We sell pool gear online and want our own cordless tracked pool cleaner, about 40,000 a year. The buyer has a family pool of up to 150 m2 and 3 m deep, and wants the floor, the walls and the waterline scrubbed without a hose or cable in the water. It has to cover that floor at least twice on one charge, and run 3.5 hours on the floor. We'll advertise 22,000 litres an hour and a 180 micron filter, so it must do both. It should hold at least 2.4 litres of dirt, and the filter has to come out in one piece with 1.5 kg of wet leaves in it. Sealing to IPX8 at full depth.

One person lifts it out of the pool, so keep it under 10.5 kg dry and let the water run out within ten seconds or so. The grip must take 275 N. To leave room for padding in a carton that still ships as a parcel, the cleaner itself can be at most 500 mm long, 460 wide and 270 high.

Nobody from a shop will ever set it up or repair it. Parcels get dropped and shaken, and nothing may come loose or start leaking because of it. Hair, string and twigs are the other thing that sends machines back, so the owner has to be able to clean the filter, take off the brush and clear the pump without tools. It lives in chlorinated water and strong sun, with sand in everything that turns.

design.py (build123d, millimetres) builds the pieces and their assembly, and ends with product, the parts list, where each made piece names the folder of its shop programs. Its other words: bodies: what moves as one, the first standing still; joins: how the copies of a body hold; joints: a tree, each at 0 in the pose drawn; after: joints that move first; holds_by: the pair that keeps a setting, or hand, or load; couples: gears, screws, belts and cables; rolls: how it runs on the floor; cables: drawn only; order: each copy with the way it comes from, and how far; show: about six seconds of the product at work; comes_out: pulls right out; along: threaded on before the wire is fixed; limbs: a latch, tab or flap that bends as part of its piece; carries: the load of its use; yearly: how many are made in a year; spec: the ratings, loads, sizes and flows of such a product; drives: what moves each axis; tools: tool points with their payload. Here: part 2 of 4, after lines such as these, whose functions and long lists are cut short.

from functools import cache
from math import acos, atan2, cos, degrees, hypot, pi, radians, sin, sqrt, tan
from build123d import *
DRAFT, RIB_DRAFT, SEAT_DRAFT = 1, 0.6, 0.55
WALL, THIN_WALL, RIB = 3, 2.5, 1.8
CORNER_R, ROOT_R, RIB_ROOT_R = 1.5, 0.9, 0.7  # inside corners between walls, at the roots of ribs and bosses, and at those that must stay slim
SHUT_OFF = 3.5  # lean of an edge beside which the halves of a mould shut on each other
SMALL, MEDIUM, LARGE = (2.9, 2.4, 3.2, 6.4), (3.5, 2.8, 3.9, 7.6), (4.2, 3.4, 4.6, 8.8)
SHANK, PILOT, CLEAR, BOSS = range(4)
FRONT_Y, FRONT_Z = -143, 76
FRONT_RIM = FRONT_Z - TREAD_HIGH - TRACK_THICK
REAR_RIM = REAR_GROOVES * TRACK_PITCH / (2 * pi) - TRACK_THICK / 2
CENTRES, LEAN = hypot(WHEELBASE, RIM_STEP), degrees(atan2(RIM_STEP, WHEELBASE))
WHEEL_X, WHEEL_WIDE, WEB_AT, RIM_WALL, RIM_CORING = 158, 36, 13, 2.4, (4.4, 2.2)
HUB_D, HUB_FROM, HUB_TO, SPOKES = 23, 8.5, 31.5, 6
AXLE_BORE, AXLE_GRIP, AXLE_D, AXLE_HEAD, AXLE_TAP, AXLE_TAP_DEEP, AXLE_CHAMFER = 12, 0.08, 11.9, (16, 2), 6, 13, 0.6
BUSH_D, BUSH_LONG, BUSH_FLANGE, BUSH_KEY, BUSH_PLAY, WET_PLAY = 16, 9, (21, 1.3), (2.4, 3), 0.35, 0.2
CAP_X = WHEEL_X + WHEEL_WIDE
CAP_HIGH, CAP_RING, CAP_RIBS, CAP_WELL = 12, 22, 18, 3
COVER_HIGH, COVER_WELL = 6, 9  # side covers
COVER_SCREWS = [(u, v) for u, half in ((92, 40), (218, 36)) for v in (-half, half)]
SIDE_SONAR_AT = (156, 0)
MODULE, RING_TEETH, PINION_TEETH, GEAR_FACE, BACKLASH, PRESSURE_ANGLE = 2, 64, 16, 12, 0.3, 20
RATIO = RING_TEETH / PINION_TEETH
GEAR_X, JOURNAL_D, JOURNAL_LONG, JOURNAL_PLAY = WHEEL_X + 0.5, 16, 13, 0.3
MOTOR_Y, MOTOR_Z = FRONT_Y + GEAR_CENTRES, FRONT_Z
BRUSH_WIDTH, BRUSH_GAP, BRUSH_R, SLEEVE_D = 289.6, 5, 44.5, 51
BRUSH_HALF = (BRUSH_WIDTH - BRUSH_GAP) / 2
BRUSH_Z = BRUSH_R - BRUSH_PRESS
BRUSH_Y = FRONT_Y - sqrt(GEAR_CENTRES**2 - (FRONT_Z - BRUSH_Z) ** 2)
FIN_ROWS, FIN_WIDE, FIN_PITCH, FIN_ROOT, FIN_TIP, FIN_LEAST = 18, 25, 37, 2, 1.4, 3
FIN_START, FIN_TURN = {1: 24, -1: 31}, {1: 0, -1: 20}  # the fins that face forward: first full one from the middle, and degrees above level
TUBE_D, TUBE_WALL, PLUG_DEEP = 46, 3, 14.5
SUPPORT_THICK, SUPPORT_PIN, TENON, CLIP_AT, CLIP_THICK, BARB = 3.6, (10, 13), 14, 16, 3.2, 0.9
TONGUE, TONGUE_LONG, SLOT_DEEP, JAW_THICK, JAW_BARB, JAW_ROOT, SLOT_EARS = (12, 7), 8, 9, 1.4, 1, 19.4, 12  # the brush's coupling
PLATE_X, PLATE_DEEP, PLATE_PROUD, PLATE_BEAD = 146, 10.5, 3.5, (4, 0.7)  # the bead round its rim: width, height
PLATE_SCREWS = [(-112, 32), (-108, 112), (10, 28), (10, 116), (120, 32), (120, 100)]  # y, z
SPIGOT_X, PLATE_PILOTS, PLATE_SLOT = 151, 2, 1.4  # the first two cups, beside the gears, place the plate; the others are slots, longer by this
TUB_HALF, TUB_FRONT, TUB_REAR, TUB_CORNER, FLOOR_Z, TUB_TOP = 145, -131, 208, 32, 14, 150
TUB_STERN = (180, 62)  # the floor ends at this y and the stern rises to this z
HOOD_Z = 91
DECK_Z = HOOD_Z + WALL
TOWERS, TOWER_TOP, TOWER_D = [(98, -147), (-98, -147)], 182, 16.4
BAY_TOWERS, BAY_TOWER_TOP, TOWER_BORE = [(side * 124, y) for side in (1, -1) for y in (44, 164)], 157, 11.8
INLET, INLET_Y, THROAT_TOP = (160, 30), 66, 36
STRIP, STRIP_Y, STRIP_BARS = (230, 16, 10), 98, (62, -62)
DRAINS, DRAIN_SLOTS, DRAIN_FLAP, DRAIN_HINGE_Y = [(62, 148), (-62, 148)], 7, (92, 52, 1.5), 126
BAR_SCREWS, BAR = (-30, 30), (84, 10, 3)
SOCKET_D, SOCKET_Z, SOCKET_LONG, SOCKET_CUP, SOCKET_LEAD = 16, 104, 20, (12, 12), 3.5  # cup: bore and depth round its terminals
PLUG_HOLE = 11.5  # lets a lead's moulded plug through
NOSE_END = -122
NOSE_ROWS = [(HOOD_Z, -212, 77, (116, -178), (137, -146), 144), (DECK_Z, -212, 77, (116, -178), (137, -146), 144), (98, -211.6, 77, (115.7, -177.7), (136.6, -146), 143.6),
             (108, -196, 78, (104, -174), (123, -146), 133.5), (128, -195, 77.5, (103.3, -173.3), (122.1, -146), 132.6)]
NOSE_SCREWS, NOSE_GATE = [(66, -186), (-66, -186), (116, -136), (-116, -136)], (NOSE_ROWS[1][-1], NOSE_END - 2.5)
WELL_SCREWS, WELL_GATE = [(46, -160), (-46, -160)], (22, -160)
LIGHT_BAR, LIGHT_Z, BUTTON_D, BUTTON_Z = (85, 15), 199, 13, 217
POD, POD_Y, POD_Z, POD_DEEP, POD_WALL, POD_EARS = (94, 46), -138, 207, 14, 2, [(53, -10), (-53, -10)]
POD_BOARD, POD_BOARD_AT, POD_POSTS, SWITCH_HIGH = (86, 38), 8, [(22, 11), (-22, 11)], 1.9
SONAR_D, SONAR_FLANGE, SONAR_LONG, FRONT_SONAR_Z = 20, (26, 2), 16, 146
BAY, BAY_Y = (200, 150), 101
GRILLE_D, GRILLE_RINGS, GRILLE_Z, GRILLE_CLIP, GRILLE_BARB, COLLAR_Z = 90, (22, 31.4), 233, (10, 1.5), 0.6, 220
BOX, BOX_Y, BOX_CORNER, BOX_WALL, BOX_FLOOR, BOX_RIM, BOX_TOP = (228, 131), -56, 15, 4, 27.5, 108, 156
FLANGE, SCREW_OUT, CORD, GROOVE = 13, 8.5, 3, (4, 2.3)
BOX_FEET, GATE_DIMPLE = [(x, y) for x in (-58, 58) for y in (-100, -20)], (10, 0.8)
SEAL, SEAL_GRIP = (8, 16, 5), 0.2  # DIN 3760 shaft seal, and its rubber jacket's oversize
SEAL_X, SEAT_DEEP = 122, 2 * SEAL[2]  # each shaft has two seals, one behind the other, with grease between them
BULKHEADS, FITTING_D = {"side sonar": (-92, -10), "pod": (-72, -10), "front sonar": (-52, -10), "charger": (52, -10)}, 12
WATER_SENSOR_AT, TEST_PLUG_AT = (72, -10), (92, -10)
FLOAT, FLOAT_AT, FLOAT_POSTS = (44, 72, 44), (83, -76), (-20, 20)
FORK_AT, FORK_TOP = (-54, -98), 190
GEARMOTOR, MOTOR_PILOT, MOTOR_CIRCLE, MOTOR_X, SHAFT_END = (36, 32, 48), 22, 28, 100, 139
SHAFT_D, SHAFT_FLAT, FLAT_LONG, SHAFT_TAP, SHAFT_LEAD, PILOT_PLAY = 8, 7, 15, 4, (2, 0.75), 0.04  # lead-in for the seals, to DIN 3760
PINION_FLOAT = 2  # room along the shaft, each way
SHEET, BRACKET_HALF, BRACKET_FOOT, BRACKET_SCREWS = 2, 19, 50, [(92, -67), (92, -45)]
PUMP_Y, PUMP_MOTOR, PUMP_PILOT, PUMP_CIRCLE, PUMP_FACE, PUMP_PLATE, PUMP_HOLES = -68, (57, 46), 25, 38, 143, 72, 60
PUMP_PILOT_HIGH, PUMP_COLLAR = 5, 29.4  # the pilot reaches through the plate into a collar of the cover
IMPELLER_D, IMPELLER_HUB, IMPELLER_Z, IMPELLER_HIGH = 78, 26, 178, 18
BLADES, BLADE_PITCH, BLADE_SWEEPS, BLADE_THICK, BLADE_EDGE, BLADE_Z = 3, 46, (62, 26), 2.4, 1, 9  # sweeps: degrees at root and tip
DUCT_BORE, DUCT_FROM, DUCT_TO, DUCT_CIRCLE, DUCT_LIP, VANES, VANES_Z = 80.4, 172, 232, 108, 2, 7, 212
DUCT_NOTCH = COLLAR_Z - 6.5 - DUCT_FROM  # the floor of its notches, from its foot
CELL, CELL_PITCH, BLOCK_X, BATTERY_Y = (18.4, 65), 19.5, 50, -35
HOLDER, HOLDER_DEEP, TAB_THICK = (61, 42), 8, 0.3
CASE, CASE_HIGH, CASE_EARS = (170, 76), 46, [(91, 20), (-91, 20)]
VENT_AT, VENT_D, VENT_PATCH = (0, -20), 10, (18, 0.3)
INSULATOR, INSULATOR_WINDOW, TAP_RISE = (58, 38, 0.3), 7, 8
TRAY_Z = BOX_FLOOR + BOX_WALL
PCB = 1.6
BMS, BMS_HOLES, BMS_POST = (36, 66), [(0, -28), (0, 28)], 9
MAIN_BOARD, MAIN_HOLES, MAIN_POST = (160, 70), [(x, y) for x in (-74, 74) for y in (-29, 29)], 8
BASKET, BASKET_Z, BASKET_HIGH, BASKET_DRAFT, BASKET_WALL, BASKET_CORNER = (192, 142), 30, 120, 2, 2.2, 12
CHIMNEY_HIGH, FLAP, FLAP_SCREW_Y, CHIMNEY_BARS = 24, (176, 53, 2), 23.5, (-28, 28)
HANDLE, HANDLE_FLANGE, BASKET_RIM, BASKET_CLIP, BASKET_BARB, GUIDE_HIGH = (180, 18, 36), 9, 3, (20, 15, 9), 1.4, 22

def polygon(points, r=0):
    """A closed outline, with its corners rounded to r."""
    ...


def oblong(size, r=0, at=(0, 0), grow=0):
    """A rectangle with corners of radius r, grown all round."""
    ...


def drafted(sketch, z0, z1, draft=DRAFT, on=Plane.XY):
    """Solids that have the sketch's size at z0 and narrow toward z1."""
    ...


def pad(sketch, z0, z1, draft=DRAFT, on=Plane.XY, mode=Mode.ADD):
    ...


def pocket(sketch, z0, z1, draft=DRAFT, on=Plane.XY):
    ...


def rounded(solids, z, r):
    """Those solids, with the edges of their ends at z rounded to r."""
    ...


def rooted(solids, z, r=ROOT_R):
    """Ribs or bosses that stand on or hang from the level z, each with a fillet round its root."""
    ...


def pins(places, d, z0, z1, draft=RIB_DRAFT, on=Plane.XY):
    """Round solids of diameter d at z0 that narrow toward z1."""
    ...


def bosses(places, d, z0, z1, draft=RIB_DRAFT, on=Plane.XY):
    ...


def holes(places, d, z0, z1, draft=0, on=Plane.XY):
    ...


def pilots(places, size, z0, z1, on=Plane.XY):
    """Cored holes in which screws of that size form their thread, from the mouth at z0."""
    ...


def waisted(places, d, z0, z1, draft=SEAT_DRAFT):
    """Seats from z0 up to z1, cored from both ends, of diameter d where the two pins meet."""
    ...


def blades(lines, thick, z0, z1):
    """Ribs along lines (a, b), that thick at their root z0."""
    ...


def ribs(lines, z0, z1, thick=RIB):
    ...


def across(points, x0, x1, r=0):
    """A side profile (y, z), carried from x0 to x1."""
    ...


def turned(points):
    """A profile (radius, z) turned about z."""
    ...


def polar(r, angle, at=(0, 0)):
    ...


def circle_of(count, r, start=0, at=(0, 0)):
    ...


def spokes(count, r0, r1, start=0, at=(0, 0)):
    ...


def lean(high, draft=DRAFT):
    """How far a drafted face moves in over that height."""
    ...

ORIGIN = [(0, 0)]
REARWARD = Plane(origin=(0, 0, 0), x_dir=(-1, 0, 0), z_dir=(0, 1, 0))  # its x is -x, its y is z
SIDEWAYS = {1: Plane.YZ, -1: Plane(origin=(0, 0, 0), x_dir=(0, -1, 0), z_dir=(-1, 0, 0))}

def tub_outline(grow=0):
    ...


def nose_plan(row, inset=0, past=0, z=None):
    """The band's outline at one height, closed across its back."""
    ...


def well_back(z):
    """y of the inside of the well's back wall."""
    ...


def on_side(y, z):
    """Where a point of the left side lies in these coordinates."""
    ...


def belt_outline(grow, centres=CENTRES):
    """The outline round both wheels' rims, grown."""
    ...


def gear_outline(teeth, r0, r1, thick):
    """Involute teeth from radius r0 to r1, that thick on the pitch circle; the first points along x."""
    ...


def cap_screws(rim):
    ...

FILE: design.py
def cap_profile(rim, depth=0):
    """Rim, cone, raised ring and dish, from the edge to the axis, at that depth under the surface."""
    ring = rim - CAP_RING
    if depth:
        return [(rim - 0.3 - depth, 0), (rim - 0.5 - depth, 3.4 - depth), (ring + 0.5, CAP_HIGH - 1.6 - depth), (ring - 4, CAP_HIGH - 2 - depth), (0, CAP_HIGH - 1 - depth)]
    return [(rim - 0.3, 0), (rim - 0.3 - lean(3), 3), (ring + 1, CAP_HIGH - 1.8), (ring, CAP_HIGH), (ring - 2.5, CAP_HIGH), (ring - 4, CAP_HIGH - 2), (0, CAP_HIGH - 1)]


def wheel_cap(rim):
    """Turns with the wheel; its edge keeps the track's lugs in their grooves."""
    with BuildPart() as cap:
        add(turned([*cap_profile(rim), (0, 0)]))
        add(turned([*cap_profile(rim, THIN_WALL), (0, 0)]), mode=Mode.SUBTRACT)
        foot, head = (Vector(r, 0, z) for r, z in cap_profile(rim)[1:3])
        cone = Plane(origin=(foot + head) / 2, x_dir=foot - head, z_dir=(foot - head).cross(Vector(0, 1, 0)))
        with PolarLocations(0, CAP_RIBS):
            pad(oblong(((foot - head).length - 3, 2.6)), -0.3, 0.9, 25, cone)
        bosses(cap_screws(rim), 12.4, CAP_HIGH - 3, -CAP_WELL, DRAFT)
        holes(cap_screws(rim), 8, CAP_HIGH, 2 - CAP_WELL, DRAFT)
        holes(cap_screws(rim), MEDIUM[CLEAR], 0, -CAP_WELL)
    return cap.part


@cache
def make_front_cap():
    return wheel_cap(FRONT_RIM)


@cache
def make_rear_cap():
    return wheel_cap(REAR_RIM)


@cache
def make_wheel_bush():
    """Keyed in the hub and trapped by its flange, it runs wet on the axle"""
    with BuildPart() as bush:
        bosses(ORIGIN, BUSH_FLANGE[0], 0, -BUSH_FLANGE[1], 0)
        bosses(ORIGIN, BUSH_D, 0, BUSH_LONG, SEAT_DRAFT)
        chamfer(bush.edges().sort_by(Axis.Z)[-1], 0.5)
        pad(oblong(BUSH_KEY, at=(BUSH_D / 2, 0)), 0, BUSH_LONG - 1.5, RIB_DRAFT)
        waisted(ORIGIN, AXLE_D + BUSH_PLAY, -BUSH_FLANGE[1], BUSH_LONG)
        chamfer(bush.edges().group_by(Axis.Z)[0].sort_by(SortBy.RADIUS)[0], 0.4)
    return bush.part


AXLE_SEAT = WHEEL_X + HUB_FROM - BUSH_FLANGE[1] - 0.2 - PLATE_X
AXLE_LONG = WHEEL_X + HUB_TO + BUSH_FLANGE[1] + 0.3 - PLATE_X
AXLE_DRILL, AXLE_DRILL_DEEP = 5, AXLE_TAP_DEEP + 3


@cache
def make_axle():
    """Headed stub axle, pressed into the side plate from inboard"""
    with BuildPart() as axle:
        bosses(ORIGIN, AXLE_HEAD[0], 0, AXLE_HEAD[1], 0)
        bosses(ORIGIN, AXLE_BORE + AXLE_GRIP, 0, AXLE_SEAT - 0.5, 0)  # knurled
        bosses(ORIGIN, AXLE_D, 0, AXLE_LONG, 0)
        chamfer(axle.edges().sort_by(Axis.Z)[-1], AXLE_CHAMFER)
        floor = AXLE_LONG - AXLE_DRILL_DEEP
        add(turned([(0, floor - AXLE_DRILL / 2 / tan(radians(59))), (AXLE_DRILL / 2, floor), (AXLE_DRILL / 2, AXLE_LONG), (0, AXLE_LONG)]), mode=Mode.SUBTRACT)
        holes(ORIGIN, AXLE_TAP, AXLE_LONG, AXLE_LONG - AXLE_TAP_DEEP)
    return axle.part


def shaft_section(play=0):
    """The motors' 8 shaft with its flat, which faces x."""
    with BuildSketch(mode=Mode.PRIVATE) as section:
        Circle((SHAFT_D + play) / 2)
        with Locations((SHAFT_FLAT + play / 2, 0)):
            Rectangle(SHAFT_D, 2 * SHAFT_D, mode=Mode.SUBTRACT)
    return section.sketch


def shaft_seat(floor, play=0):
    """Takes a motor's shaft from below, and has that play at its floor."""
    pocket(shaft_section(play + 0.3), floor - FLAT_LONG, floor, SEAT_DRAFT)


@cache
def small_gear():
    """Cored teeth on a journal that runs in the side plate; the hub bears on the wheel's web."""
    pitch_r = MODULE * PINION_TEETH / 2
    with BuildPart() as gear:
        pad(gear_outline(PINION_TEETH, pitch_r - 1.25 * MODULE, pitch_r + MODULE, pi * MODULE / 2), 0, GEAR_FACE, RIB_DRAFT)
        holes(ORIGIN, 2 * pitch_r - 10, GEAR_FACE, WALL, DRAFT)
        bosses(ORIGIN, JOURNAL_D - 1, WALL, GEAR_FACE, DRAFT)
        ribs(spokes(4, JOURNAL_D / 2 - 1.5, pitch_r - 4.5), WALL, GEAR_FACE - 2)
        bosses(ORIGIN, JOURNAL_D - 1.6, GEAR_FACE, GEAR_FACE + 0.3, DRAFT)
        bosses(ORIGIN, JOURNAL_D, 0, -JOURNAL_LONG, SEAT_DRAFT)
    return gear.part


SHAFT_FLOOR = SHAFT_END + PINION_FLOAT - GEAR_X


@cache
def make_pinion():
    """Side plate and wheel place it. Its long hub reaches through the chassis and floats on the flat of the motor's shaft, so that the dry box needn't lie true to them"""
    with BuildPart() as pinion:
        add(small_gear())
        bosses(ORIGIN, JOURNAL_D - 1.2, -JOURNAL_LONG, SHAFT_FLOOR - FLAT_LONG)
        shaft_seat(SHAFT_FLOOR, 0.1)
        add(turned([(0, 0), (SHAFT_D / 2 + 0.8, 0), (0, SHAFT_D / 2 + 0.8)]).moved(Pos(0, 0, SHAFT_FLOOR - FLAT_LONG)) & drafted(shaft_section(1.4), SHAFT_FLOOR - FLAT_LONG, SHAFT_FLOOR, 0)[0], mode=Mode.SUBTRACT)
        holes(ORIGIN, 10, GEAR_FACE + 0.3, SHAFT_FLOOR + THIN_WALL, RIB_DRAFT)
        holes(ORIGIN, 3, SHAFT_FLOOR + THIN_WALL, SHAFT_FLOOR)  # lets the water out of the seat
    return pinion.part


@cache
def make_brush_gear():
    """Its tongue turns the brush"""
    end = -JOURNAL_LONG - TONGUE_LONG
    with BuildPart() as gear:
        add(small_gear())
        pad(oblong(TONGUE, 0.3), -JOURNAL_LONG, end, RIB_DRAFT)
        holes(ORIGIN, 10, GEAR_FACE + 0.3, THIN_WALL - JOURNAL_LONG, RIB_DRAFT)
        pocket(oblong(TONGUE, grow=-2.1), THIN_WALL - JOURNAL_LONG, end + THIN_WALL, RIB_DRAFT)
    return gear.part


AXLES = [(0, 0), (CENTRES, 0)]
JOURNALS = [on_side(MOTOR_Y, MOTOR_Z), on_side(BRUSH_Y, BRUSH_Z)]
PLATE_CUPS = [on_side(*place) for place in PLATE_SCREWS]
POST_TOP = CAP_X - COVER_WELL - PLATE_X


def plate_cups(side, d, z0, z1, draft=0):
    """A solid of width d at each of a plate's screws: round at the front pair, and a slot along the plate at the others, which takes up the mouldings' shrinkage."""
    cups = [(u, side * v) for u, v in PLATE_CUPS]
    slots = [drafted(oblong((d + PLATE_SLOT, d), d / 2, place), z0, z1, draft)[0] for place in cups[PLATE_PILOTS:]]
    return pins(cups[:PLATE_PILOTS], d, z0, z1, draft) + slots


def side_plate(side):
    """Only its rim shows, as the ring inboard of the track. The right one mirrors the left."""
    cup = SPIGOT_X - PLATE_X
    journals = [(u, side * v) for u, v in JOURNALS]
    with BuildPart() as plate:
        pad(belt_outline(PLATE_PROUD - PLATE_BEAD[1]), PLATE_DEEP, 0, 2)
        fillet(plate.edges().group_by(Axis.Z)[0], 4.4)
        pad(belt_outline(PLATE_PROUD), PLATE_DEEP, PLATE_DEEP - PLATE_BEAD[0], 2)
        with BuildPart(mode=Mode.SUBTRACT) as room:
            pad(belt_outline(PLATE_PROUD - WALL), PLATE_DEEP, WALL, 2)
            fillet(room.edges().group_by(Axis.Z)[0], 2)
        lines = spokes(8, 9, FRONT_RIM + 1, 20) + spokes(8, 9, REAR_RIM + 1, 20, AXLES[1])
        lines += [(polar(FRONT_RIM, way * 20), polar(REAR_RIM, 180 - way * 25, AXLES[1])) for way in (1, -1)]
        lines += [((u, -v), (u, v)) for u, v in ((COVER_SCREWS[0][0], FRONT_RIM - 2.8), (COVER_SCREWS[2][0], FRONT_RIM - 7.8))]
        add(rooted(blades(lines, RIB, WALL, PLATE_DEEP - 1), WALL, RIB_ROOT_R))
        add(rooted(pins(AXLES, AXLE_HEAD[0] + 6.4, WALL, WALL + 2), WALL))
        bosses(AXLES, AXLE_BORE + 7.6, WALL, AXLE_SEAT)
        add(rooted(pins(journals, JOURNAL_D + 6, WALL, GEAR_X - 0.4 - PLATE_X), WALL))
        add(rooted(plate_cups(side, LARGE[BOSS] + 6, WALL, PLATE_DEEP - 1, RIB_DRAFT), WALL))
        add(rooted(pins(COVER_SCREWS, 11, WALL, POST_TOP, 2.4), WALL, CORNER_R))
        holes(AXLES, AXLE_BORE, AXLE_HEAD[1], AXLE_SEAT)  # reamed
        holes(AXLES, AXLE_HEAD[0] + 0.4, 0, AXLE_HEAD[1])
        holes(journals, JOURNAL_D + JOURNAL_PLAY, GEAR_X - PLATE_X, 0, SEAT_DRAFT)
        add(plate_cups(side, LARGE[BOSS] + 0.6, 0, cup, DRAFT), mode=Mode.SUBTRACT)
        add(plate_cups(side, LARGE[BOSS] + 0.6, PLATE_DEEP, cup + THIN_WALL, DRAFT), mode=Mode.SUBTRACT)
        add(plate_cups(side, LARGE[CLEAR], 0, PLATE_DEEP), mode=Mode.SUBTRACT)
        holes(COVER_SCREWS, 6, 0, POST_TOP - 13, 2)
        pilots(COVER_SCREWS, MEDIUM, POST_TOP, POST_TOP - 13)
        holes([SIDE_SONAR_AT], PLUG_HOLE, 0, PLATE_DEEP)
    return plate.part


@cache
def make_left_side_plate():
    return side_plate(1)


@cache
def make_right_side_plate():
    return side_plate(-1)


def cover_outline(grow=0):
    with BuildSketch(mode=Mode.PRIVATE) as outline:
        add(belt_outline(grow - 1))
        for axle, rim in zip(AXLES, (FRONT_RIM, REAR_RIM)):
            with Locations(axle):
                Circle(rim + 1 - grow, mode=Mode.SUBTRACT)
        fillet(outline.vertices(), 5 + grow)
    return outline.sketch


def side_cover(sonar):
    """Closes the track between the wheel caps"""
    under = COVER_HIGH - THIN_WALL
    with BuildPart() as cover:
        pad(cover_outline(), 0, COVER_HIGH)
        chamfer(cover.edges().group_by(Axis.Z)[-1], 1.2)
        pocket(cover_outline(-THIN_WALL), 0, under)
        pad(oblong((96, 44), 14, SIDE_SONAR_AT), COVER_HIGH, COVER_HIGH + 0.8, 30)
        bosses(COVER_SCREWS, 12.4, under, -COVER_WELL, DRAFT)
        holes(COVER_SCREWS, 8, COVER_HIGH, 2 - COVER_WELL, DRAFT)
        holes(COVER_SCREWS, MEDIUM[CLEAR], 0, -COVER_WELL)
        if sonar:
            holes([SIDE_SONAR_AT], SONAR_D + 0.2, 0, COVER_HIGH + 1)
    return cover.part


@cache
def make_left_side_cover():
    return side_cover(False)


@cache
def make_right_side_cover():
    return side_cover(True)


# ---------------------------------------------------------------- brush


PLUG_HEAD = SLOT_DEEP + THIN_WALL
UPRIGHT = 2  # teeth by which the brush's tongue and slot point upward


def mesh_turn(journal, teeth=0):
    """Degrees by which a small gear on that journal is turned, so that its teeth lie in the ring's gaps, and on by so many teeth."""
    return (1 - RATIO) * degrees(atan2(journal[1], journal[0])) + 360 * teeth / PINION_TEETH


def brush_sleeve(side):
    """Rows of fins that step sideways into a helix; z runs from the middle of the brush outward, and the first row lies on x."""
    slot = side * (FIN_TURN[side] + mesh_turn(JOURNALS[1], UPRIGHT) - LEAN - 180)
    with BuildPart() as sleeve:
        bosses(ORIGIN, SLEEVE_D, 0, BRUSH_HALF, 0)
        fins = []
        for row in range(FIN_ROWS):
            on = Plane.YZ.rotated((0, 0, side * 360 * row / FIN_ROWS))
            first = (FIN_START[side] + FIN_PITCH * row / FIN_ROWS) % FIN_PITCH - FIN_PITCH
            last = BRUSH_HALF - PLUG_HEAD - 0.9 if abs((side * 360 * row / FIN_ROWS - slot + 180) % 360 - 180) < 18 else BRUSH_HALF
            for k in range(5):
                z0, z1 = max(first + k * FIN_PITCH, 0), min(first + k * FIN_PITCH + FIN_WIDE, last)
                if z1 - z0 >= FIN_LEAST:
                    root = SLEEVE_D / 2 - 0.5
                    fins += drafted(oblong((FIN_ROOT, z1 - z0), at=(0, (z0 + z1) / 2)), root, BRUSH_R, degrees(atan2((FIN_ROOT - FIN_TIP) / 2, BRUSH_R - root)), on)
        add(fins)
        holes(ORIGIN, TUBE_D - 1, 0, BRUSH_HALF)  # stretched onto the tube
        pocket(oblong((SLOT_EARS + 0.8, 2 * PLUG_HEAD + 0.8), 0, (0, BRUSH_HALF)), SLEEVE_D / 2 + 1, TUBE_D / 2 - 3, DRAFT, Plane.YZ.rotated((0, 0, slot)))  # for the key plug's ears
    return sleeve.part


@cache
def make_left_brush_sleeve():
    return brush_sleeve(1)


@cache
def make_right_brush_sleeve():
    return brush_sleeve(-1)


TUBE_LONG = BRUSH_HALF - THIN_WALL - PLUG_HEAD


@cache
def make_brush_tube():
    """Extruded core"""
    with BuildPart() as tube:
        with BuildSketch():
            Circle(TUBE_D / 2)
            Circle(TUBE_D / 2 - TUBE_WALL, mode=Mode.SUBTRACT)
        extrude(amount=TUBE_LONG)
    return tube.part


PLUG_SKIRT = TUBE_D - 2 * TUBE_WALL - 0.1
JAW_WINDOW = (TONGUE[0] / 2 - 2.4, TONGUE[1] / 2 + JAW_THICK + 3)  # from this x on, and this far to each side


def plug_skirt(seat):
    """The end of a plug that is cemented into the tube."""
    with BuildPart(mode=Mode.PRIVATE) as skirt:
        bosses(ORIGIN, PLUG_SKIRT, seat, seat + 9)
        chamfer(skirt.edges().sort_by(Axis.Z)[-1], 0.6)
        add(rounded(pins(ORIGIN, PLUG_SKIRT - 4.4, seat + 9, seat), seat, THIN_WALL / 2), mode=Mode.SUBTRACT)
    return skirt.part


def jaw_window(to):
    start, half = JAW_WINDOW
    return polygon([(start, -half), (to, -half), (to, half), (start, half)])


@cache
def make_brush_key_plug():
    """The gear's tongue slides in along x, and two sprung jaws shut behind it, whose 60 degree ramps let go at about 25 N. The slot's ears lock the sleeve"""
    end, flank, back = TONGUE[0] / 2, TONGUE[1] / 2 + WET_PLAY, TONGUE[1] / 2 + WET_PLAY + THIN_WALL
    hook = [(end - 0.4, flank), (end + 0.2, flank - JAW_BARB), (end + 1, flank - JAW_BARB), (end + 5, flank), (JAW_ROOT + 1, flank), (JAW_ROOT + 1, flank + JAW_THICK), (end - 0.4, flank + JAW_THICK)]
    with BuildPart() as plug:
        bosses(ORIGIN, TUBE_D - 0.2, PLUG_HEAD, 0)
        add(rounded(pins(ORIGIN, TUBE_D - 5, 0, SLOT_DEEP), SLOT_DEEP, THIN_WALL / 2), mode=Mode.SUBTRACT)
        add(plug_skirt(PLUG_HEAD))
        add(rooted(drafted(polygon([(-end - 3, -back), (JAW_WINDOW[0], -back), (JAW_WINDOW[0], back), (-end - 3, back)], 1), SLOT_DEEP, 0, RIB_DRAFT), SLOT_DEEP))
        add(rooted(blades([((x, way * (back - 1)), (x, way * (TUBE_D / 2 - 2.2))) for x in (1.5, -4.5) for way in (1, -1)], RIB, SLOT_DEEP, 1), SLOT_DEEP))
        pad(polygon([(JAW_ROOT, -SLOT_EARS / 2), (SLEEVE_D / 2 - 0.7, -SLOT_EARS / 2), (SLEEVE_D / 2 - 0.7, SLOT_EARS / 2), (JAW_ROOT, SLOT_EARS / 2)]), PLUG_HEAD, 0, RIB_DRAFT)
        pocket(polygon([(-end - WET_PLAY, -flank - 0.1), (JAW_ROOT + 2, -flank - 0.1), (SLEEVE_D / 2, -flank - 0.8), (SLEEVE_D / 2, flank + 0.8), (JAW_ROOT + 2, flank + 0.1), (-end - WET_PLAY, flank + 0.1)]), 0, SLOT_DEEP, RIB_DRAFT)
        pocket(jaw_window(JAW_ROOT), PLUG_HEAD, SLOT_DEEP, 0)
        pocket(Pos(4, 0) * jaw_window(JAW_ROOT), PLUG_HEAD + 9, PLUG_HEAD, RIB_DRAFT)
        for way in (1, -1):
            pad(polygon([(u, way * v) for u, v in hook]), SLOT_DEEP, 0, RIB_DRAFT)
    return plug.part


@cache
def make_brush_journal_plug():
    """Runs wet on the support's pin"""
    hub = SUPPORT_PIN[0] + 5.4
    with BuildPart() as plug:
        bosses(ORIGIN, TUBE_D - 0.4, THIN_WALL, 0, DRAFT)
        add(plug_skirt(THIN_WALL))
        bosses(ORIGIN, hub, THIN_WALL, PLUG_DEEP)
        ribs(spokes(6, hub / 2 - 1, PLUG_SKIRT / 2 - 1.5), THIN_WALL, PLUG_DEEP - 5, 1.5)
        holes(ORIGIN, SUPPORT_PIN[0] + 2 * WET_PLAY, 0, PLUG_DEEP, RIB_DRAFT)
        chamfer(plug.faces().sort_by(Axis.Z)[0].inner_wires()[0].edges(), 0.6)
        holes(circle_of(6, (hub + PLUG_SKIRT) / 4 - 1, 30), 6, 0, THIN_WALL)  # the tube floods through these
    return plug.part

@cache
def make_brush_support():
    """Carries both inner ends. The halves are turned by hand, against gearmotors that don't lock, until the plugs' slots point upward.
    Then the whole brush pulls down and out: the ramps of the two clips let go at about 15 N. x is the product's y, y is up."""
    hood, half = HOOD_Z - BRUSH_Z, SUPPORT_THICK / 2
    catch, slit = hood + WALL + 0.1, CLIP_AT - CLIP_THICK - 2.6
    with BuildPart() as support:
        with BuildSketch():
            Circle(SLEEVE_D / 2 + 0.5)
            add(polygon([(-slit, 0), (slit, 0), (slit, hood), (TENON / 2, hood), (TENON / 2, hood + 5), (TENON / 2 - 1, hood + 7), (1 - TENON / 2, hood + 7), (-TENON / 2, hood + 5), (-TENON / 2, hood), (-slit, hood)]))
            for way in (1, -1):
                add(polygon([(way * u, v) for u, v in ((CLIP_AT - CLIP_THICK, 0), (CLIP_AT, 0), (CLIP_AT, catch - 0.1), (CLIP_AT + BARB, catch + 0.4), (CLIP_AT + BARB, catch + 1.2), (CLIP_AT - 1, catch + 5.5), (CLIP_AT - CLIP_THICK, catch + 5.5))]))
        extrude(amount=half, both=True)
        for way in (1, -1):
            bosses(ORIGIN, SUPPORT_PIN[0], way * half, way * (half + SUPPORT_PIN[1]))
        chamfer([support.edges().sort_by(Axis.Z)[k] for k in (0, -1)], 0.6)
        for way in (1, -1):
            holes(ORIGIN, SUPPORT_PIN[0] - 4.6, way * (half + SUPPORT_PIN[1]), way * 1.2, RIB_DRAFT)
    return support.part


# ---------------------------------------------------------------- chassis


def tub_body(inset=0):
    """The tub as a solid, with its sloping stern."""
    (y, z), floor = TUB_STERN, FLOOR_Z + inset
    profile = [(TUB_FRONT - 10, floor), (y - 0.55 * inset, floor), (2 * TUB_REAR - y - 1.75 * inset, 2 * z - floor), (2 * TUB_REAR - y, TUB_TOP + 5), (TUB_FRONT - 10, TUB_TOP + 5)]
    tub = (drafted(tub_outline(-inset), TUB_TOP, FLOOR_Z - 1)[0] & across(profile, -TUB_HALF - 5, TUB_HALF + 5)).solid()
    return tub.fillet(CORNER_R + WALL - inset, tub.edges().filter_by(lambda e: (e @ 0.5).Z < z + WALL and abs((e % 0.5).Z) < 0.99))


def over_hood(drop=0):
    """The tub's front is cut down to the hood, and its sides rise under the shell's rim."""
    return across([(-220, DECK_Z - drop), (NOSE_END + 0.3 + drop, DECK_Z - drop), (NOSE_END + 0.3 + lean(123 - DECK_Z, SHUT_OFF) + drop, 123), (NOSE_END + 12 + drop, TUB_TOP + 1), (-220, TUB_TOP + 1)], -200, 200)


def off_side(u, v):
    """y and z of a point of the left side's track frame."""
    return polar(hypot(u, v), degrees(atan2(v, u)) - LEAN, (FRONT_Y, FRONT_Z))


SIDE_SONAR_Y, SIDE_SONAR_Z = off_side(*SIDE_SONAR_AT)
DRAIN_SCREWS = [(x + u, DRAIN_HINGE_Y) for x, y in DRAINS for u in BAR_SCREWS]
STRIP_SCREWS = [x + u for x in STRIP_BARS for u in BAR_SCREWS]
FLOOR_SCREWS = DRAIN_SCREWS + [(x, STRIP_Y) for x in STRIP_SCREWS]
TOWER_FOOT = TOWER_BORE + 2 * lean(BAY_TOWER_TOP - WALL - FLOOR_Z)


@cache
def make_chassis():
    """Only the hood's edge shows, as the lip over the brush."""
    floor = FLOOR_Z + WALL
    with BuildPart() as guides:  # they lead the basket onto the throat
        ribs([((side * 87, y), (side * 104, y)) for side in (1, -1) for y in (56, 112)] + [((x, 24), (x, 38)) for x in (-50, 50)] + [((x, 165), (x, 179)) for x in (-12, 12)], floor, BASKET_Z + GUIDE_HIGH, 2.3)
        pocket(oblong(BASKET, BASKET_CORNER, (0, BAY_Y), 0.4 - lean(BASKET_HIGH, BASKET_DRAFT) + lean(GUIDE_HIGH, 14)), BASKET_Z + GUIDE_HIGH, BASKET_Z, 14)
    with BuildPart() as chassis:
        add(tub_body())
        add(over_hood(), mode=Mode.SUBTRACT)
        extrude(nose_plan(NOSE_ROWS[0]), amount=WALL, dir=(0, 0, 1))
        front = oblong((2 * TUB_HALF - 20, WALL), at=(0, TUB_FRONT + lean(TUB_TOP - HOOD_Z) + WALL / 2))
        add(rooted(drafted(front, HOOD_Z, HOOD_Z - 5), HOOD_Z, CORNER_R))  # rounds the corner under the hood
        for side, outward in SIDEWAYS.items():
            bosses([(side * y, z) for y, z in PLATE_SCREWS], LARGE[BOSS] + 0.4, TUB_HALF - 5, SPIGOT_X, DRAFT, outward)
        add(tub_body(WALL), mode=Mode.SUBTRACT)
        add(rooted(pins(TOWERS, TOWER_D, DECK_Z, TOWER_TOP, DRAFT), DECK_Z, CORNER_R))
        add(rooted(pins(BAY_TOWERS, TOWER_FOOT + 2 * THIN_WALL, floor, BAY_TOWER_TOP, DRAFT), floor, CORNER_R))
        add(rooted(drafted(oblong(INLET, 6, (0, INLET_Y), WALL), floor, THROAT_TOP - 2), floor, CORNER_R))
        pad(oblong(INLET, 6, (0, INLET_Y), WALL - lean(THROAT_TOP - 2 - floor)), THROAT_TOP - 2, THROAT_TOP, 35)
        add(rooted(blades([((x, y0), (x, y1)) for x, y0, y1 in ((-87, 40, 116), (87, 40, 116), (-12, 83, 166), (12, 83, 166))], RIB, floor, BASKET_Z), floor))  # the basket stands on these
        add(guides.part)
        add(rooted(blades([((x, TUB_FRONT + 4), (x, 158)) for x in (-122, 122)] + [((-TUB_HALF + 4, y), (TUB_HALF - 4, y)) for y in (-118, 18)], RIB, floor, floor + 7), floor))
        add(rooted(pins(FLOOR_SCREWS, MEDIUM[BOSS], floor, floor + 9), floor))
        bosses(BOX_FEET, LARGE[BOSS] + 5, floor, floor + 3)
        holes(BOX_FEET, LARGE[BOSS] + 0.9, floor + 3, floor, 3)
        holes([(0, BOX_Y)], GATE_DIMPLE[0], floor, floor - GATE_DIMPLE[1], 50)  # room for the dry box's gate scar
        holes([WELL_GATE], GATE_DIMPLE[0], DECK_Z, DECK_Z - GATE_DIMPLE[1], 50)  # and for the well's
        holes(TOWERS, TOWER_BORE, HOOD_Z, TOWER_TOP - WALL, DRAFT)  # a driver reaches the shell's screws through these, with the tracks on
        holes(BAY_TOWERS, TOWER_FOOT, FLOOR_Z, BAY_TOWER_TOP - WALL, DRAFT)
        holes(TOWERS, LARGE[CLEAR], TOWER_TOP, TOWER_TOP - WALL)
        pocket(oblong(INLET, 6, (0, INLET_Y), 0.4), FLOOR_Z, THROAT_TOP)
        pilots(FLOOR_SCREWS, MEDIUM, FLOOR_Z, floor + 9)
        holes(BOX_FEET, LARGE[CLEAR], FLOOR_Z, floor)
        holes(BAY_TOWERS, LARGE[CLEAR], BAY_TOWER_TOP - WALL, BAY_TOWER_TOP)
        holes([(x, y + TOWER_BORE / 2 - 0.9) for x, y in BAY_TOWERS], 1.4, BAY_TOWER_TOP - WALL, BAY_TOWER_TOP)  # let the air out
        holes(WELL_SCREWS, LARGE[CLEAR], HOOD_Z, DECK_Z)
        holes(NOSE_SCREWS, MEDIUM[CLEAR], HOOD_Z, DECK_Z)
        with BuildSketch(Plane.XY.offset(FLOOR_Z)):  # drain grilles
            with Locations(*((x, y + 4) for x, y in DRAINS)):
                with GridLocations(11, 0, DRAIN_SLOTS, 1):
                    SlotOverall(32, 7, rotation=90)
        extrude(amount=WALL, mode=Mode.SUBTRACT)
        with BuildSketch(Plane.XY.offset(HOOD_Z)):  # for the brush support's tenon and clips
            with Locations((0, BRUSH_Y)):
                Rectangle(SUPPORT_THICK + 0.4, TENON + 0.4)
                with GridLocations(0, 2 * CLIP_AT - CLIP_THICK - 1, 1, 2):
                    Rectangle(SUPPORT_THICK + 0.4, CLIP_THICK + 1.2)
        extrude(amount=WALL, mode=Mode.SUBTRACT)
        for side, outward in SIDEWAYS.items():
            pilots([(side * y, z) for y, z in PLATE_SCREWS], LARGE, SPIGOT_X, TUB_HALF - 6.5, outward)
            holes([(side * MOTOR_Y, MOTOR_Z)], JOURNAL_D + 1, TUB_HALF, TUB_HALF - 7, on=outward)
        holes([(-SIDE_SONAR_Y, SIDE_SONAR_Z)], PLUG_HOLE, TUB_HALF, TUB_HALF - 7, on=SIDEWAYS[-1])
        holes([(0, SOCKET_Z)], SOCKET_D + 0.5, TUB_REAR, TUB_REAR - 7, on=REARWARD)
    return chassis.part


@cache
def make_floor_strip():
    """Skirt behind the inlet"""
    long, wide, high = STRIP
    with BuildPart() as strip:
        pad(oblong((long, wide), 2), 0, -2)
        pad(oblong((long - 2, 2.2), at=(0, 1.4 - wide / 2)), -2, -high, 2)
        holes([(x, 0) for x in STRIP_SCREWS], MEDIUM[CLEAR], 0, -2)
    return strip.part


def rubber_flap(size, screws):
    with BuildPart() as flap:
        with BuildSketch():
            RectangleRounded(*size[:2], 3)
            with Locations(*screws):
                Circle(MEDIUM[CLEAR] / 2, mode=Mode.SUBTRACT)
        extrude(amount=size[2])
    return flap.part


DRAIN_FLAP_HOLES = [(u, 5.5 - DRAIN_FLAP[1] / 2) for u in BAR_SCREWS]
FLAP_BARS = [side * (BAR[0] / 2 + 1) for side in (1, -1)]
INLET_FLAP_HOLES = [(x + u, FLAP[1] / 2 - 5.5) for x in FLAP_BARS for u in BAR_SCREWS]


@cache
def make_drain_flap():
    """Suction shuts it; lifted out, the water's weight opens it"""
    return rubber_flap(DRAIN_FLAP, DRAIN_FLAP_HOLES)


@cache
def make_inlet_flap():
    """Keeps the dirt in the basket when the pump stops"""
    return rubber_flap(FLAP, INLET_FLAP_HOLES)


@cache
def make_flap_bar():
    """Clamps a flap's root, or half of the floor strip"""
    with BuildPart() as bar:
        pad(oblong(BAR[:2], 3), 0, BAR[2], 3)
        holes([(u, 0) for u in BAR_SCREWS], MEDIUM[CLEAR], 0, BAR[2])
    return bar.part


# ---------------------------------------------------------------- dry box and pump


def box_outline(grow=0):
    return oblong(BOX, BOX_CORNER, (0, BOX_Y), grow)


BOX_SCREWS = [(x, BOX_Y + way * (BOX[1] / 2 + SCREW_OUT)) for x in range(-80, 81, 40) for way in (1, -1)]
BOX_SCREWS += [(way * (BOX[0] / 2 + SCREW_OUT), y) for y in (-76, -44, -12) for way in (1, -1)]
BOX_SCREWS += [polar(BOX_CORNER + SCREW_OUT, degrees(atan2(v, u)), (u * (BOX[0] / 2 - BOX_CORNER), BOX_Y + v * (BOX[1] / 2 - BOX_CORNER))) for u in (1, -1) for v in (1, -1)]
BRACKET_POSTS = [(side * x, y) for side in (1, -1) for x, y in BRACKET_SCREWS]
BATTERY_SCREWS = [(x, BATTERY_Y + y) for x, y in CASE_EARS]
GROOVE_Z, SEAT_DRILL, SEAT_BORE = BOX_RIM - GROOVE[1], SEAL[1] - 0.5, SEAL[1] - 2.6
DUCT_POSTS = circle_of(4, DUCT_CIRCLE / 2, 45, (0, PUMP_Y))
PUMP_PLATE_HOLES = [(u * PUMP_HOLES / 2, v * PUMP_HOLES / 2) for u in (1, -1) for v in (1, -1)]
PUMP_POSTS = [(x, PUMP_Y + y) for x, y in PUMP_PLATE_HOLES]
FLOATS = [(side * FLOAT_AT[0], FLOAT_AT[1]) for side in (1, -1)]
FITTINGS = [*BULKHEADS.values(), WATER_SENSOR_AT, TEST_PLUG_AT]


def seal_seat(deep, bore, through):
    """Reamed 16 H7 for DIN 3760 seals, from its mouth at z = 0 down to a shoulder, with a bore on through the wall."""
    r, drilled = SEAL[1] / 2, deep + 0.5
    cone = drilled + (SEAT_DRILL - bore) / 2 / tan(radians(59))
    return turned([(0, 0), (r + 0.6, 0), (r, -0.6), (r, -deep), (SEAT_DRILL / 2, -deep), (SEAT_DRILL / 2, -drilled), (bore / 2, -cone), (bore / 2, -through), (0, -through)])


@cache
def make_dry_box():
    """Holds motors, battery and main board dry"""
    stand = FLOOR_Z + WALL
    with BuildPart() as box:
        pad(box_outline(), BOX_RIM, BOX_FLOOR)
        fillet(box.edges().group_by(Axis.Z)[0], 5)
        pad(box_outline(FLANGE), GROOVE_Z, GROOVE_Z - WALL)
        pad(box_outline(GROOVE[0] + 1), GROOVE_Z, BOX_RIM)
        bosses(BOX_SCREWS, MEDIUM[BOSS], GROOVE_Z, BOX_RIM)
        bosses(BOX_SCREWS, MEDIUM[BOSS], GROOVE_Z, BOX_RIM - 12)
        for side, outward in SIDEWAYS.items():
            bosses([(side * MOTOR_Y, MOTOR_Z)], SEAL[1] + 7, BOX[0] / 2 - 3, SEAL_X, DRAFT, outward)
        bosses(BOX_FEET, LARGE[BOSS] + 0.4, BOX_FLOOR, stand)
        bosses(BATTERY_SCREWS, MEDIUM[BOSS], BOX_FLOOR, BOX_FLOOR - 6.5)
        ribs([((0, BOX_Y - 50), (0, BOX_Y + 50)), ((-100, BOX_Y), (100, BOX_Y))], BOX_FLOOR, stand, THIN_WALL)
        with BuildPart(mode=Mode.SUBTRACT) as room:
            pad(box_outline(-BOX_WALL), BOX_RIM, TRAY_Z)
            fillet(room.edges().group_by(Axis.Z)[0], 1.5)
        with BuildSketch(Plane.XY.offset(GROOVE_Z)):  # for the cord
            add(box_outline(GROOVE[0] - 1))
            add(box_outline(-1), mode=Mode.SUBTRACT)
        extrude(amount=GROOVE[1], mode=Mode.SUBTRACT)
        bosses(BRACKET_POSTS, MEDIUM[BOSS] + 0.4, TRAY_Z, BRACKET_FOOT)
        pilots(BRACKET_POSTS, MEDIUM, BRACKET_FOOT, TRAY_Z)
        pilots(BOX_SCREWS, MEDIUM, BOX_RIM, BOX_RIM - 12)
        pilots(BOX_FEET, LARGE, stand, BOX_FLOOR + 0.5)
        pilots(BATTERY_SCREWS, MEDIUM, TRAY_Z, BOX_FLOOR - 4.2)
        for side, outward in SIDEWAYS.items():
            add(seal_seat(SEAT_DEEP, SEAT_BORE, SEAL_X - BOX[0] / 2 + 6).moved(outward.location * Pos(side * MOTOR_Y, MOTOR_Z, SEAL_X)), mode=Mode.SUBTRACT)
    return box.part


COVER_INSET, SEAL_TOP, COLLAR_FOOT = 2.3, BOX_TOP + SEAT_DEEP + 0.5, PUMP_FACE + SHEET + 0.5


@cache
def make_box_cover():
    """Carries the pump, the leads' sockets and the floats. The seals' seat is reamed true to the collar that centres the motor"""
    roof = BOX_TOP - BOX_WALL
    with BuildPart() as cover:
        pad(box_outline(-COVER_INSET), BOX_RIM, BOX_TOP)
        fillet(cover.edges().group_by(Axis.Z)[-1], 5)
        pad(box_outline(FLANGE), BOX_RIM, BOX_RIM + WALL)
        fillet(cover.faces().filter_by_position(Axis.Z, BOX_RIM + WALL - 0.01, BOX_RIM + WALL + 0.01)[0].inner_wires()[0].edges(), BOX_WALL / 2)
        pad(box_outline(-BOX_WALL - 0.3), BOX_RIM, BOX_RIM - 3, 5)
        ribs([((x, BOX_Y + way * (BOX[1] / 2 - 4)), (x, BOX_Y + way * (BOX[1] / 2 + 11))) for x in range(-60, 61, 40) for way in (1, -1)], BOX_RIM + WALL, BOX_RIM + 10, 2)
        with BuildPart(mode=Mode.SUBTRACT) as room:
            pad(box_outline(-COVER_INSET - BOX_WALL), BOX_RIM - 3, roof)
            fillet(room.edges().group_by(Axis.Z)[-1], 1.5)
        add(rooted(pins([(0, PUMP_Y)], SEAL[1] + 7, BOX_TOP, SEAL_TOP, DRAFT), BOX_TOP, CORNER_R))
        add(rooted(pins([(0, PUMP_Y)], PUMP_COLLAR, roof, COLLAR_FOOT), roof))
        holes([(0, PUMP_Y)], PUMP_PILOT + 0.08, COLLAR_FOOT, roof, SEAT_DRAFT)
        chamfer(cover.edges().filter_by(GeomType.CIRCLE).filter_by(lambda e: abs(e.radius - PUMP_PILOT / 2) < 0.1).sort_by(Axis.Z)[0], 0.5)
        add(rooted(pins(DUCT_POSTS, MEDIUM[BOSS] + 0.4, BOX_TOP, DUCT_FROM), BOX_TOP))
        add(rooted(pins(PUMP_POSTS, SMALL[BOSS] + 0.4, roof, PUMP_FACE + SHEET), roof))
        float_posts = [(x, y + v) for x, y in FLOATS for v in FLOAT_POSTS]
        bosses(float_posts, 10, BOX_TOP, BOX_TOP + FLOAT[2] - 6)
        holes(float_posts, 6, BOX_TOP + FLOAT[2] - 6, BOX_TOP, RIB_DRAFT)
        pad(oblong((11, 3), at=FORK_AT), BOX_TOP, FORK_TOP, RIB_DRAFT)  # its slot grips two leads, clear of the pump's mouth
        pocket(oblong((3.1, 5), at=FORK_AT), FORK_TOP, FORK_TOP - 9, RIB_DRAFT)
        pilots(DUCT_POSTS, MEDIUM, DUCT_FROM, BOX_TOP)
        pilots(PUMP_POSTS, SMALL, PUMP_FACE + SHEET, roof + 1.4)
        holes(BOX_SCREWS, MEDIUM[CLEAR], BOX_RIM, BOX_RIM + WALL)
        holes(FITTINGS, FITTING_D + 0.3, roof, BOX_TOP)
        add(seal_seat(SEAL_TOP - BOX_TOP, SHAFT_D + 2, SEAL_TOP - roof).moved(Pos(0, PUMP_Y, SEAL_TOP)), mode=Mode.SUBTRACT)
    return cover.part


@cache
def make_box_gasket():
    """Endless round cord, squeezed by 23%"""
    with BuildPart() as gasket:
        path = box_outline(GROOVE[0] / 2 - 1).wire()
        with BuildSketch(Plane(origin=path @ 0, z_dir=path % 0)):
            Circle(CORD / 2)
        sweep(path=path)
    return gasket.part


BRACKET_TAB = (BRACKET_SCREWS[0][1] - 7 - MOTOR_Y, BRACKET_SCREWS[1][1] + 7 - MOTOR_Y)
BRACKET_DROP, BRACKET_TOE, BEND_R = MOTOR_Z - BRACKET_FOOT, MOTOR_X - BRACKET_SCREWS[0][0] + 6, 2
MOTOR_HOLES, MOTOR_SCREW = circle_of(4, MOTOR_CIRCLE / 2, 45), 3


def motor_bracket(side):
    """Takes the gearmotor's torque to the box's floor; drawn about the motor's face. Its bore is reamed from its foot, as the seals' seat is from the posts under it,
    and a sleeve in the empty seat centres the shaft while the foot is screwed down"""
    (u0, u1), half, knee = BRACKET_TAB, BRACKET_HALF, SHEET + BEND_R - BRACKET_DROP
    with BuildPart() as bracket:
        with BuildSketch() as face:
            add(polygon([(side * u, v) for u, v in ((-half, -half), (u0, -half), (u0, knee), (u1, knee), (u1, -4), (half, half), (-half, half))]))
            fillet(face.vertices().filter_by(lambda p: p.Y > knee + 0.1 and abs(abs(p.X) - u0) > 0.1), 4)
            Circle(MOTOR_PILOT / 2, mode=Mode.SUBTRACT)
            with Locations(*MOTOR_HOLES):
                Circle(MOTOR_SCREW / 2 + 0.2, mode=Mode.SUBTRACT)
        extrude(amount=SHEET)
        with BuildSketch(Plane.YZ.offset(side * u0)):
            with Locations((knee, -BEND_R)):
                Circle(BEND_R + SHEET)
                Circle(BEND_R, mode=Mode.SUBTRACT)
                Rectangle(10, 10, align=(Align.MAX, Align.MIN), mode=Mode.INTERSECT)
            with Locations((-BRACKET_DROP, -BEND_R)):
                Rectangle(SHEET, BRACKET_TOE - BEND_R, align=(Align.MIN, Align.MAX))
        extrude(amount=side * (u1 - u0))
        holes([(-side * (y - MOTOR_Y), x - MOTOR_X) for x, y in BRACKET_SCREWS], MEDIUM[CLEAR], -BRACKET_DROP, SHEET - BRACKET_DROP, on=REARWARD)
    return bracket.part


@cache
def make_left_motor_bracket():
    return motor_bracket(1)


@cache
def make_right_motor_bracket():
    return motor_bracket(-1)


PUMP_MOTOR_HOLES, PUMP_SCREW = circle_of(4, PUMP_CIRCLE / 2), 4


@cache
def make_pump_plate():
    """Hangs the pump motor under the cover; its wide corner holes leave the centring to the motor's pilot"""
    with BuildPart() as plate:
        with BuildSketch():
            RectangleRounded(PUMP_PLATE, PUMP_PLATE, 6)
            Circle(PUMP_PILOT / 2 + 0.1, mode=Mode.SUBTRACT)
            with Locations(*PUMP_MOTOR_HOLES):
                Circle(PUMP_SCREW / 2 + 0.25, mode=Mode.SUBTRACT)
            with Locations(*PUMP_PLATE_HOLES):
                Circle(SMALL[CLEAR] / 2 + 0.2, mode=Mode.SUBTRACT)
        extrude(amount=SHEET)
    return plate.part


def blade(under=None, tip=IMPELLER_D / 2):
    """One helical blade with thin edges; turning about +z, its low edge leads and lifts the water. With under: the room that deep beneath its middle surface, whose sides lean out."""
    sections, root = [], IMPELLER_HUB / 2 - 1.2
    for k in range(5):
        along = k / 2 - 1
        half = (BLADE_THICK - (BLADE_THICK - BLADE_EDGE) * along**2) / 2
        inner, outer = (Vector(*polar(r, along * sweep / 2), BLADE_Z - BLADE_PITCH * along * sweep / 720) for r, sweep in zip((root, IMPELLER_D / 2), BLADE_SWEEPS))
        outer = inner + (outer - inner) * ((tip - root) / (IMPELLER_D / 2 - root))
        low, high, out = Vector(0, 0, -half), Vector(0, 0, half), Vector()
        if under:
            run = (outer - inner).normalized()
            flare, out = Vector(-run.Y, run.X) * along, run * lean(under, SHUT_OFF)
            low, high = (flare * lean(deep - BLADE_EDGE / 2, SHUT_OFF) - Vector(0, 0, deep) for deep in (under, 0))
        sections.append(Wire.make_polygon([inner + low, outer + low + out, outer + high, inner + high]))
    return Solid.make_loft(sections)


@cache
def make_impeller():
    """Axial propeller: 22,000 litres an hour at 2850 rpm, for 0.15 N m"""
    under_blade = pins(ORIGIN, IMPELLER_HUB + 0.8, FLAT_LONG, 0, DRAFT)[0]  # there the hub is drafted the other way
    with BuildPart() as impeller:
        bosses(ORIGIN, IMPELLER_HUB, 0, IMPELLER_HIGH, DRAFT)
        fillet(impeller.edges().sort_by(Axis.Z)[-1], 2.5)
        with PolarLocations(0, BLADES):
            add([blade(), blade(16) & under_blade])
        holes(ORIGIN, IMPELLER_HUB - 4.8, 0, FLAT_LONG, DRAFT)
        bosses(ORIGIN, SHAFT_D + 5.4, FLAT_LONG, 0, DRAFT)
        ribs(spokes(BLADES, SHAFT_D / 2 + 2, IMPELLER_HUB / 2 - 1.6), FLAT_LONG, 2, 1.6)
        shaft_seat(FLAT_LONG)
        holes(ORIGIN, SHAFT_TAP + 0.4, FLAT_LONG, IMPELLER_HIGH)
    return impeller.part


def duct_profile(out=0):
    """Bell mouth and throat, from below; out is the distance from the bore."""
    r, high = DUCT_BORE / 2 + out, DUCT_TO - DUCT_FROM
    return [(r + 6, 0), (r + 2, 3), (r + 0.4, 7), (r, 11), (r - lean(high - 11), high)]


@cache
def duct_notches():
    return drafted(oblong((2 * DUCT_BORE, GRILLE_CLIP[0] + 3.5)), DUCT_TO - DUCT_FROM, DUCT_NOTCH, SHUT_OFF)[0]


def make_duct():
    """Shrouds the impeller, which passes out through it; notched for the grille's clips"""
    high, ears = DUCT_TO - DUCT_FROM, circle_of(4, DUCT_CIRCLE / 2, 45)
    with BuildPart() as duct:
        add(turned([*duct_profile(THIN_WALL), (0, high), (0, 0)]))
        bosses(ORIGIN, 2 * duct_profile(THIN_WALL)[0][0], 0, DUCT_LIP, DRAFT)  # the bell mouth ends in a land
        with PolarLocations(DUCT_CIRCLE / 2 - 5, 4, 45):
            pad(oblong((22, 12), 6), 0, WALL)
        add(turned([*duct_profile(), (0, high), (0, 0)]), mode=Mode.SUBTRACT)
        add(duct_notches(), mode=Mode.SUBTRACT)
        holes(ears, MEDIUM[CLEAR], 0, WALL)
    return duct.part


@cache
def make_float():
    """Closed-cell foam, high and forward, so that the robot rights itself"""
    with BuildPart() as foam:
        pad(oblong(FLOAT[:2], 8), 0, FLOAT[2], 2)
        fillet(foam.edges().group_by(Axis.Z)[-1], 4)
        holes([(0, v) for v in FLOAT_POSTS], 9.5, 0, FLOAT[2], RIB_DRAFT)
    return foam.part


# ---------------------------------------------------------------- battery, boards and control pod

CELL_COLUMNS, CELL_ROWS = (-CELL_PITCH, 0, CELL_PITCH), (-CELL_PITCH / 2, CELL_PITCH / 2)
BATTERY_LEAD_AT, BATTERY_LEAD, BATTERY_COLLAR, POD_LEAD, POD_COLLAR = (0, 28), 4.5, 6.4, 3, 4.8
TAB_MARGIN = 5


@cache
def make_battery_tray():
    """Welded under the case, it closes the battery's own water barrier"""
    with BuildPart() as tray:
        with BuildSketch():
            add(oblong(CASE, 5))
            with Locations(*((x - 4 * x / abs(x), y) for x, y in CASE_EARS)):
                SlotOverall(19, 11)
            with Locations(*CASE_EARS):
                Circle(MEDIUM[CLEAR] / 2, mode=Mode.SUBTRACT)
        extrude(amount=THIN_WALL)
        pad(oblong(CASE, 5, grow=-THIN_WALL - 0.2), THIN_WALL, THIN_WALL + 2)
        pocket(oblong(CASE, 5, grow=-THIN_WALL - 1.5), THIN_WALL + 2, THIN_WALL)
        bosses(BMS_HOLES, SMALL[BOSS], THIN_WALL, THIN_WALL + BMS_POST)
        pilots(BMS_HOLES, SMALL, THIN_WALL + BMS_POST, THIN_WALL)
    return tray.part


@cache
def make_battery_case():
    """Its top carries the main board; the lead is potted in its collar, and a failing cell's gas leaves by the vent"""
    with BuildPart() as case:
        pad(oblong(CASE, 5), 0, CASE_HIGH)
        fillet(case.edges().group_by(Axis.Z)[-1], THIN_WALL + 1)
        add(rounded(drafted(oblong(CASE, 5, grow=-THIN_WALL), 0, CASE_HIGH - THIN_WALL), CASE_HIGH - THIN_WALL, THIN_WALL / 2), mode=Mode.SUBTRACT)
        bosses(MAIN_HOLES, SMALL[BOSS], CASE_HIGH, CASE_HIGH + MAIN_POST)
        pilots(MAIN_HOLES, SMALL, CASE_HIGH + MAIN_POST, CASE_HIGH - 0.6)
        bosses([BATTERY_LEAD_AT], BATTERY_COLLAR + 4, CASE_HIGH, CASE_HIGH + MAIN_POST)
        holes([BATTERY_LEAD_AT], BATTERY_COLLAR, CASE_HIGH + MAIN_POST, CASE_HIGH - THIN_WALL, RIB_DRAFT)
        holes([VENT_AT], VENT_D, CASE_HIGH, CASE_HIGH - THIN_WALL)
    return case.part


@cache
def make_cell_holder():
    """Six 18650 cells are bonded into it"""
    cells = [(u, v) for u in CELL_COLUMNS for v in CELL_ROWS]
    with BuildPart() as holder:
        pad(oblong(HOLDER, 10), 0, HOLDER_DEEP)
        waisted(cells, CELL[0] + 0.06, 0, HOLDER_DEEP, DRAFT)
        holes([(way * (HOLDER[0] / 2 - 3.4), 0) for way in (1, -1)], 3.6, HOLDER_DEEP, 0, DRAFT)
        holes([(u * CELL_PITCH / 2, 0) for u in (1, -1)], 5, HOLDER_DEEP, 0, DRAFT)
        for way in (1, -1):
            holes([(u * CELL_PITCH / 2, way * (CELL_PITCH - 2)) for u in (1, -1)], 3.6, HOLDER_DEEP, 0, DRAFT)
    return holder.part


def cell_tab(columns):
    with BuildPart() as tab:
        with BuildSketch():
            RectangleRounded((columns - 1) * CELL_PITCH + 2 * TAB_MARGIN, CELL_PITCH + 2 * TAB_MARGIN, 2)
            Circle(1.5 * columns, mode=Mode.SUBTRACT)
        extrude(amount=TAB_THICK)
    return tab.part


@cache
def make_series_tab():
    """Nickel-plated strip that joins two pairs of cells"""
    return cell_tab(2)


@cache
def make_end_tab():
    """Nickel-plated strip that ends a block of cells"""
    return cell_tab(1)


@cache
def make_tab_insulator():
    """Self-adhesive film between the tabs of one end of a block and the leads, which reach their own tab through a window"""
    with BuildPart() as film:
        with BuildSketch():
            RectangleRounded(*INSULATOR[:2], 6)
            with Locations((-CELL_PITCH, 0), (CELL_PITCH / 2, TAP_RISE)):
                Circle(INSULATOR_WINDOW / 2, mode=Mode.SUBTRACT)
        extrude(amount=INSULATOR[2])
    return film.part


PAD = (44, 60, 2)


@cache
def make_battery_pad():
    """Presses a block of cells down"""
    with BuildPart() as foam:
        with BuildSketch():
            RectangleRounded(*PAD[:2], 4)
        extrude(amount=PAD[2])
    return foam.part


def bare_board(size, screws, *leads):
    with BuildPart() as board:
        with BuildSketch():
            RectangleRounded(*size, BOARD_CORNER)
            with Locations(*screws):
                Circle(SMALL[CLEAR] / 2, mode=Mode.SUBTRACT)
            for d, places in leads:
                with Locations(*places):
                    Circle(d / 2, mode=Mode.SUBTRACT)
        extrude(amount=PCB)
    return board.part


BOARD_CORNER, LEAD_HOLE, POD_LEAD_AT = 5, 10.6, (36, -8)

# Sockets on the boards, in each board's own coordinates
MAIN_SOCKETS = {"battery": (22, 27), "left drive": (39, -9), "right drive": (-39, -9), "pump": (64, 5), "charger": (43, 27), "water": (58, 29), "pod": (-42, 29), "front sonar": (-26, 29), "side sonar": (-58, 29)}
BMS_PADS, BMS_OUT, POD_SOCKET = [(-13, -22), (-13, 22), (13, 22), (13, -22)], (0, 19), (POD_LEAD_AT[0], -POD_LEAD_AT[1])
CELL_TAPS = [(-14.5, 12), (-14.5, -12), (14.5, -12), (14.5, 12)]


@cache
def make_main_board():
    """Controller with radio, inertial unit, converters and three motor drivers; the battery's lead slips sideways into its notch"""
    x, y = BATTERY_LEAD_AT
    with BuildPart() as board:
        add(bare_board(MAIN_BOARD, MAIN_HOLES, (LEAD_HOLE, [BATTERY_LEAD_AT])))
        pocket(oblong((LEAD_HOLE, 20), at=(x, y + 10)), 0, PCB, 0)
    return board.part


@cache
def make_protection_board():
    """Stand-alone protectors, fuse, switch and thermistors"""
    return bare_board(BMS, BMS_HOLES, (1.6, BMS_PADS), (1.45, [(BMS_OUT[0] + u, BMS_OUT[1]) for u in (-2.4, 2.4)]))


@cache
def make_button_board():
    """Start button and the light bar's lamps"""
    return bare_board(POD_BOARD, [(x, -y) for x, y in POD_POSTS])


BAR_AT, BUTTON_AT, POD_FACE, BUTTON_FOOT = (0, LIGHT_Z - POD_Z), (0, BUTTON_Z - POD_Z), well_back(LIGHT_Z) - POD_Y, POD_BOARD_AT + 0.5


@cache
def make_light_bar():
    """A milky cup that houses the button board; only the bar shows through the well's wall."""
    lens = POD_FACE + POD_WALL - 0.4
    with BuildPart() as pod:
        add(rounded(drafted(oblong(POD, 8), POD_DEEP, 0), 0, 1.5 * POD_WALL))
        for x, y in POD_EARS:
            pad(oblong((16, 10), 5, (x - 3 * x / abs(x), y)), POD_DEEP, POD_DEEP - THIN_WALL)
        add(rooted(drafted(oblong(LIGHT_BAR, 3, BAR_AT), 0, POD_FACE - 0.4), 0))
        add(rounded(drafted(oblong(POD, 8, grow=-POD_WALL), POD_DEEP, POD_WALL), POD_WALL, POD_WALL / 2), mode=Mode.SUBTRACT)
        add(rounded(drafted(oblong(LIGHT_BAR, 3.5, BAR_AT, -POD_WALL), POD_WALL, lens), lens, RIB_ROOT_R), mode=Mode.SUBTRACT)
        bosses(POD_POSTS, SMALL[BOSS], POD_WALL, POD_BOARD_AT)
        bosses(POD_POSTS, SMALL[BOSS], 0, -POD_WALL, DRAFT)
        pilots(POD_POSTS, SMALL, POD_BOARD_AT, -0.5)
        holes(POD_EARS, SMALL[CLEAR], POD_DEEP, POD_DEEP - THIN_WALL)
        holes([BUTTON_AT], BUTTON_D + 0.2, 0, POD_WALL)
    return pod.part


@cache
def make_pod_back():
    """Welded on; the lead is potted in its collar"""
    with BuildPart() as back:
        pad(oblong(POD, 8), 0, POD_WALL)
        pad(oblong(POD, 8, grow=-POD_WALL - 0.2), 0, -1.5)
        pocket(oblong(POD, 8, grow=-POD_WALL - 1.6), -1.5, 0)
        bosses([POD_LEAD_AT], POD_COLLAR + 4, POD_WALL, POD_WALL + 4)
        holes([POD_LEAD_AT], POD_COLLAR, POD_WALL + 4, 0, RIB_DRAFT)
    return back.part


@cache
def make_button():
    """Silicone cap. Pod and board squeeze its skirt by 12%; its pip then stands 0.5 off the switch, more than 3 m of water bends it."""
    r, top, seat, foot, pip = BUTTON_D / 2, POD_FACE - 1, POD_WALL - 0.3, BUTTON_FOOT, POD_BOARD_AT - SWITCH_HIGH - 0.8
    with BuildPart() as button:
        add(turned([(0, top), (r - 1, top), (r, top + 1), (r, seat), (r + 2, seat), (r + 2, foot), (r - 0.6, foot), (r - 1.2, top + 2), (1.8, top + 2), (1.5, pip), (0, pip)]))
    return button.part


SOCKET_BORE, SOCKET_FLANGE = (11, 9), (22, 3)
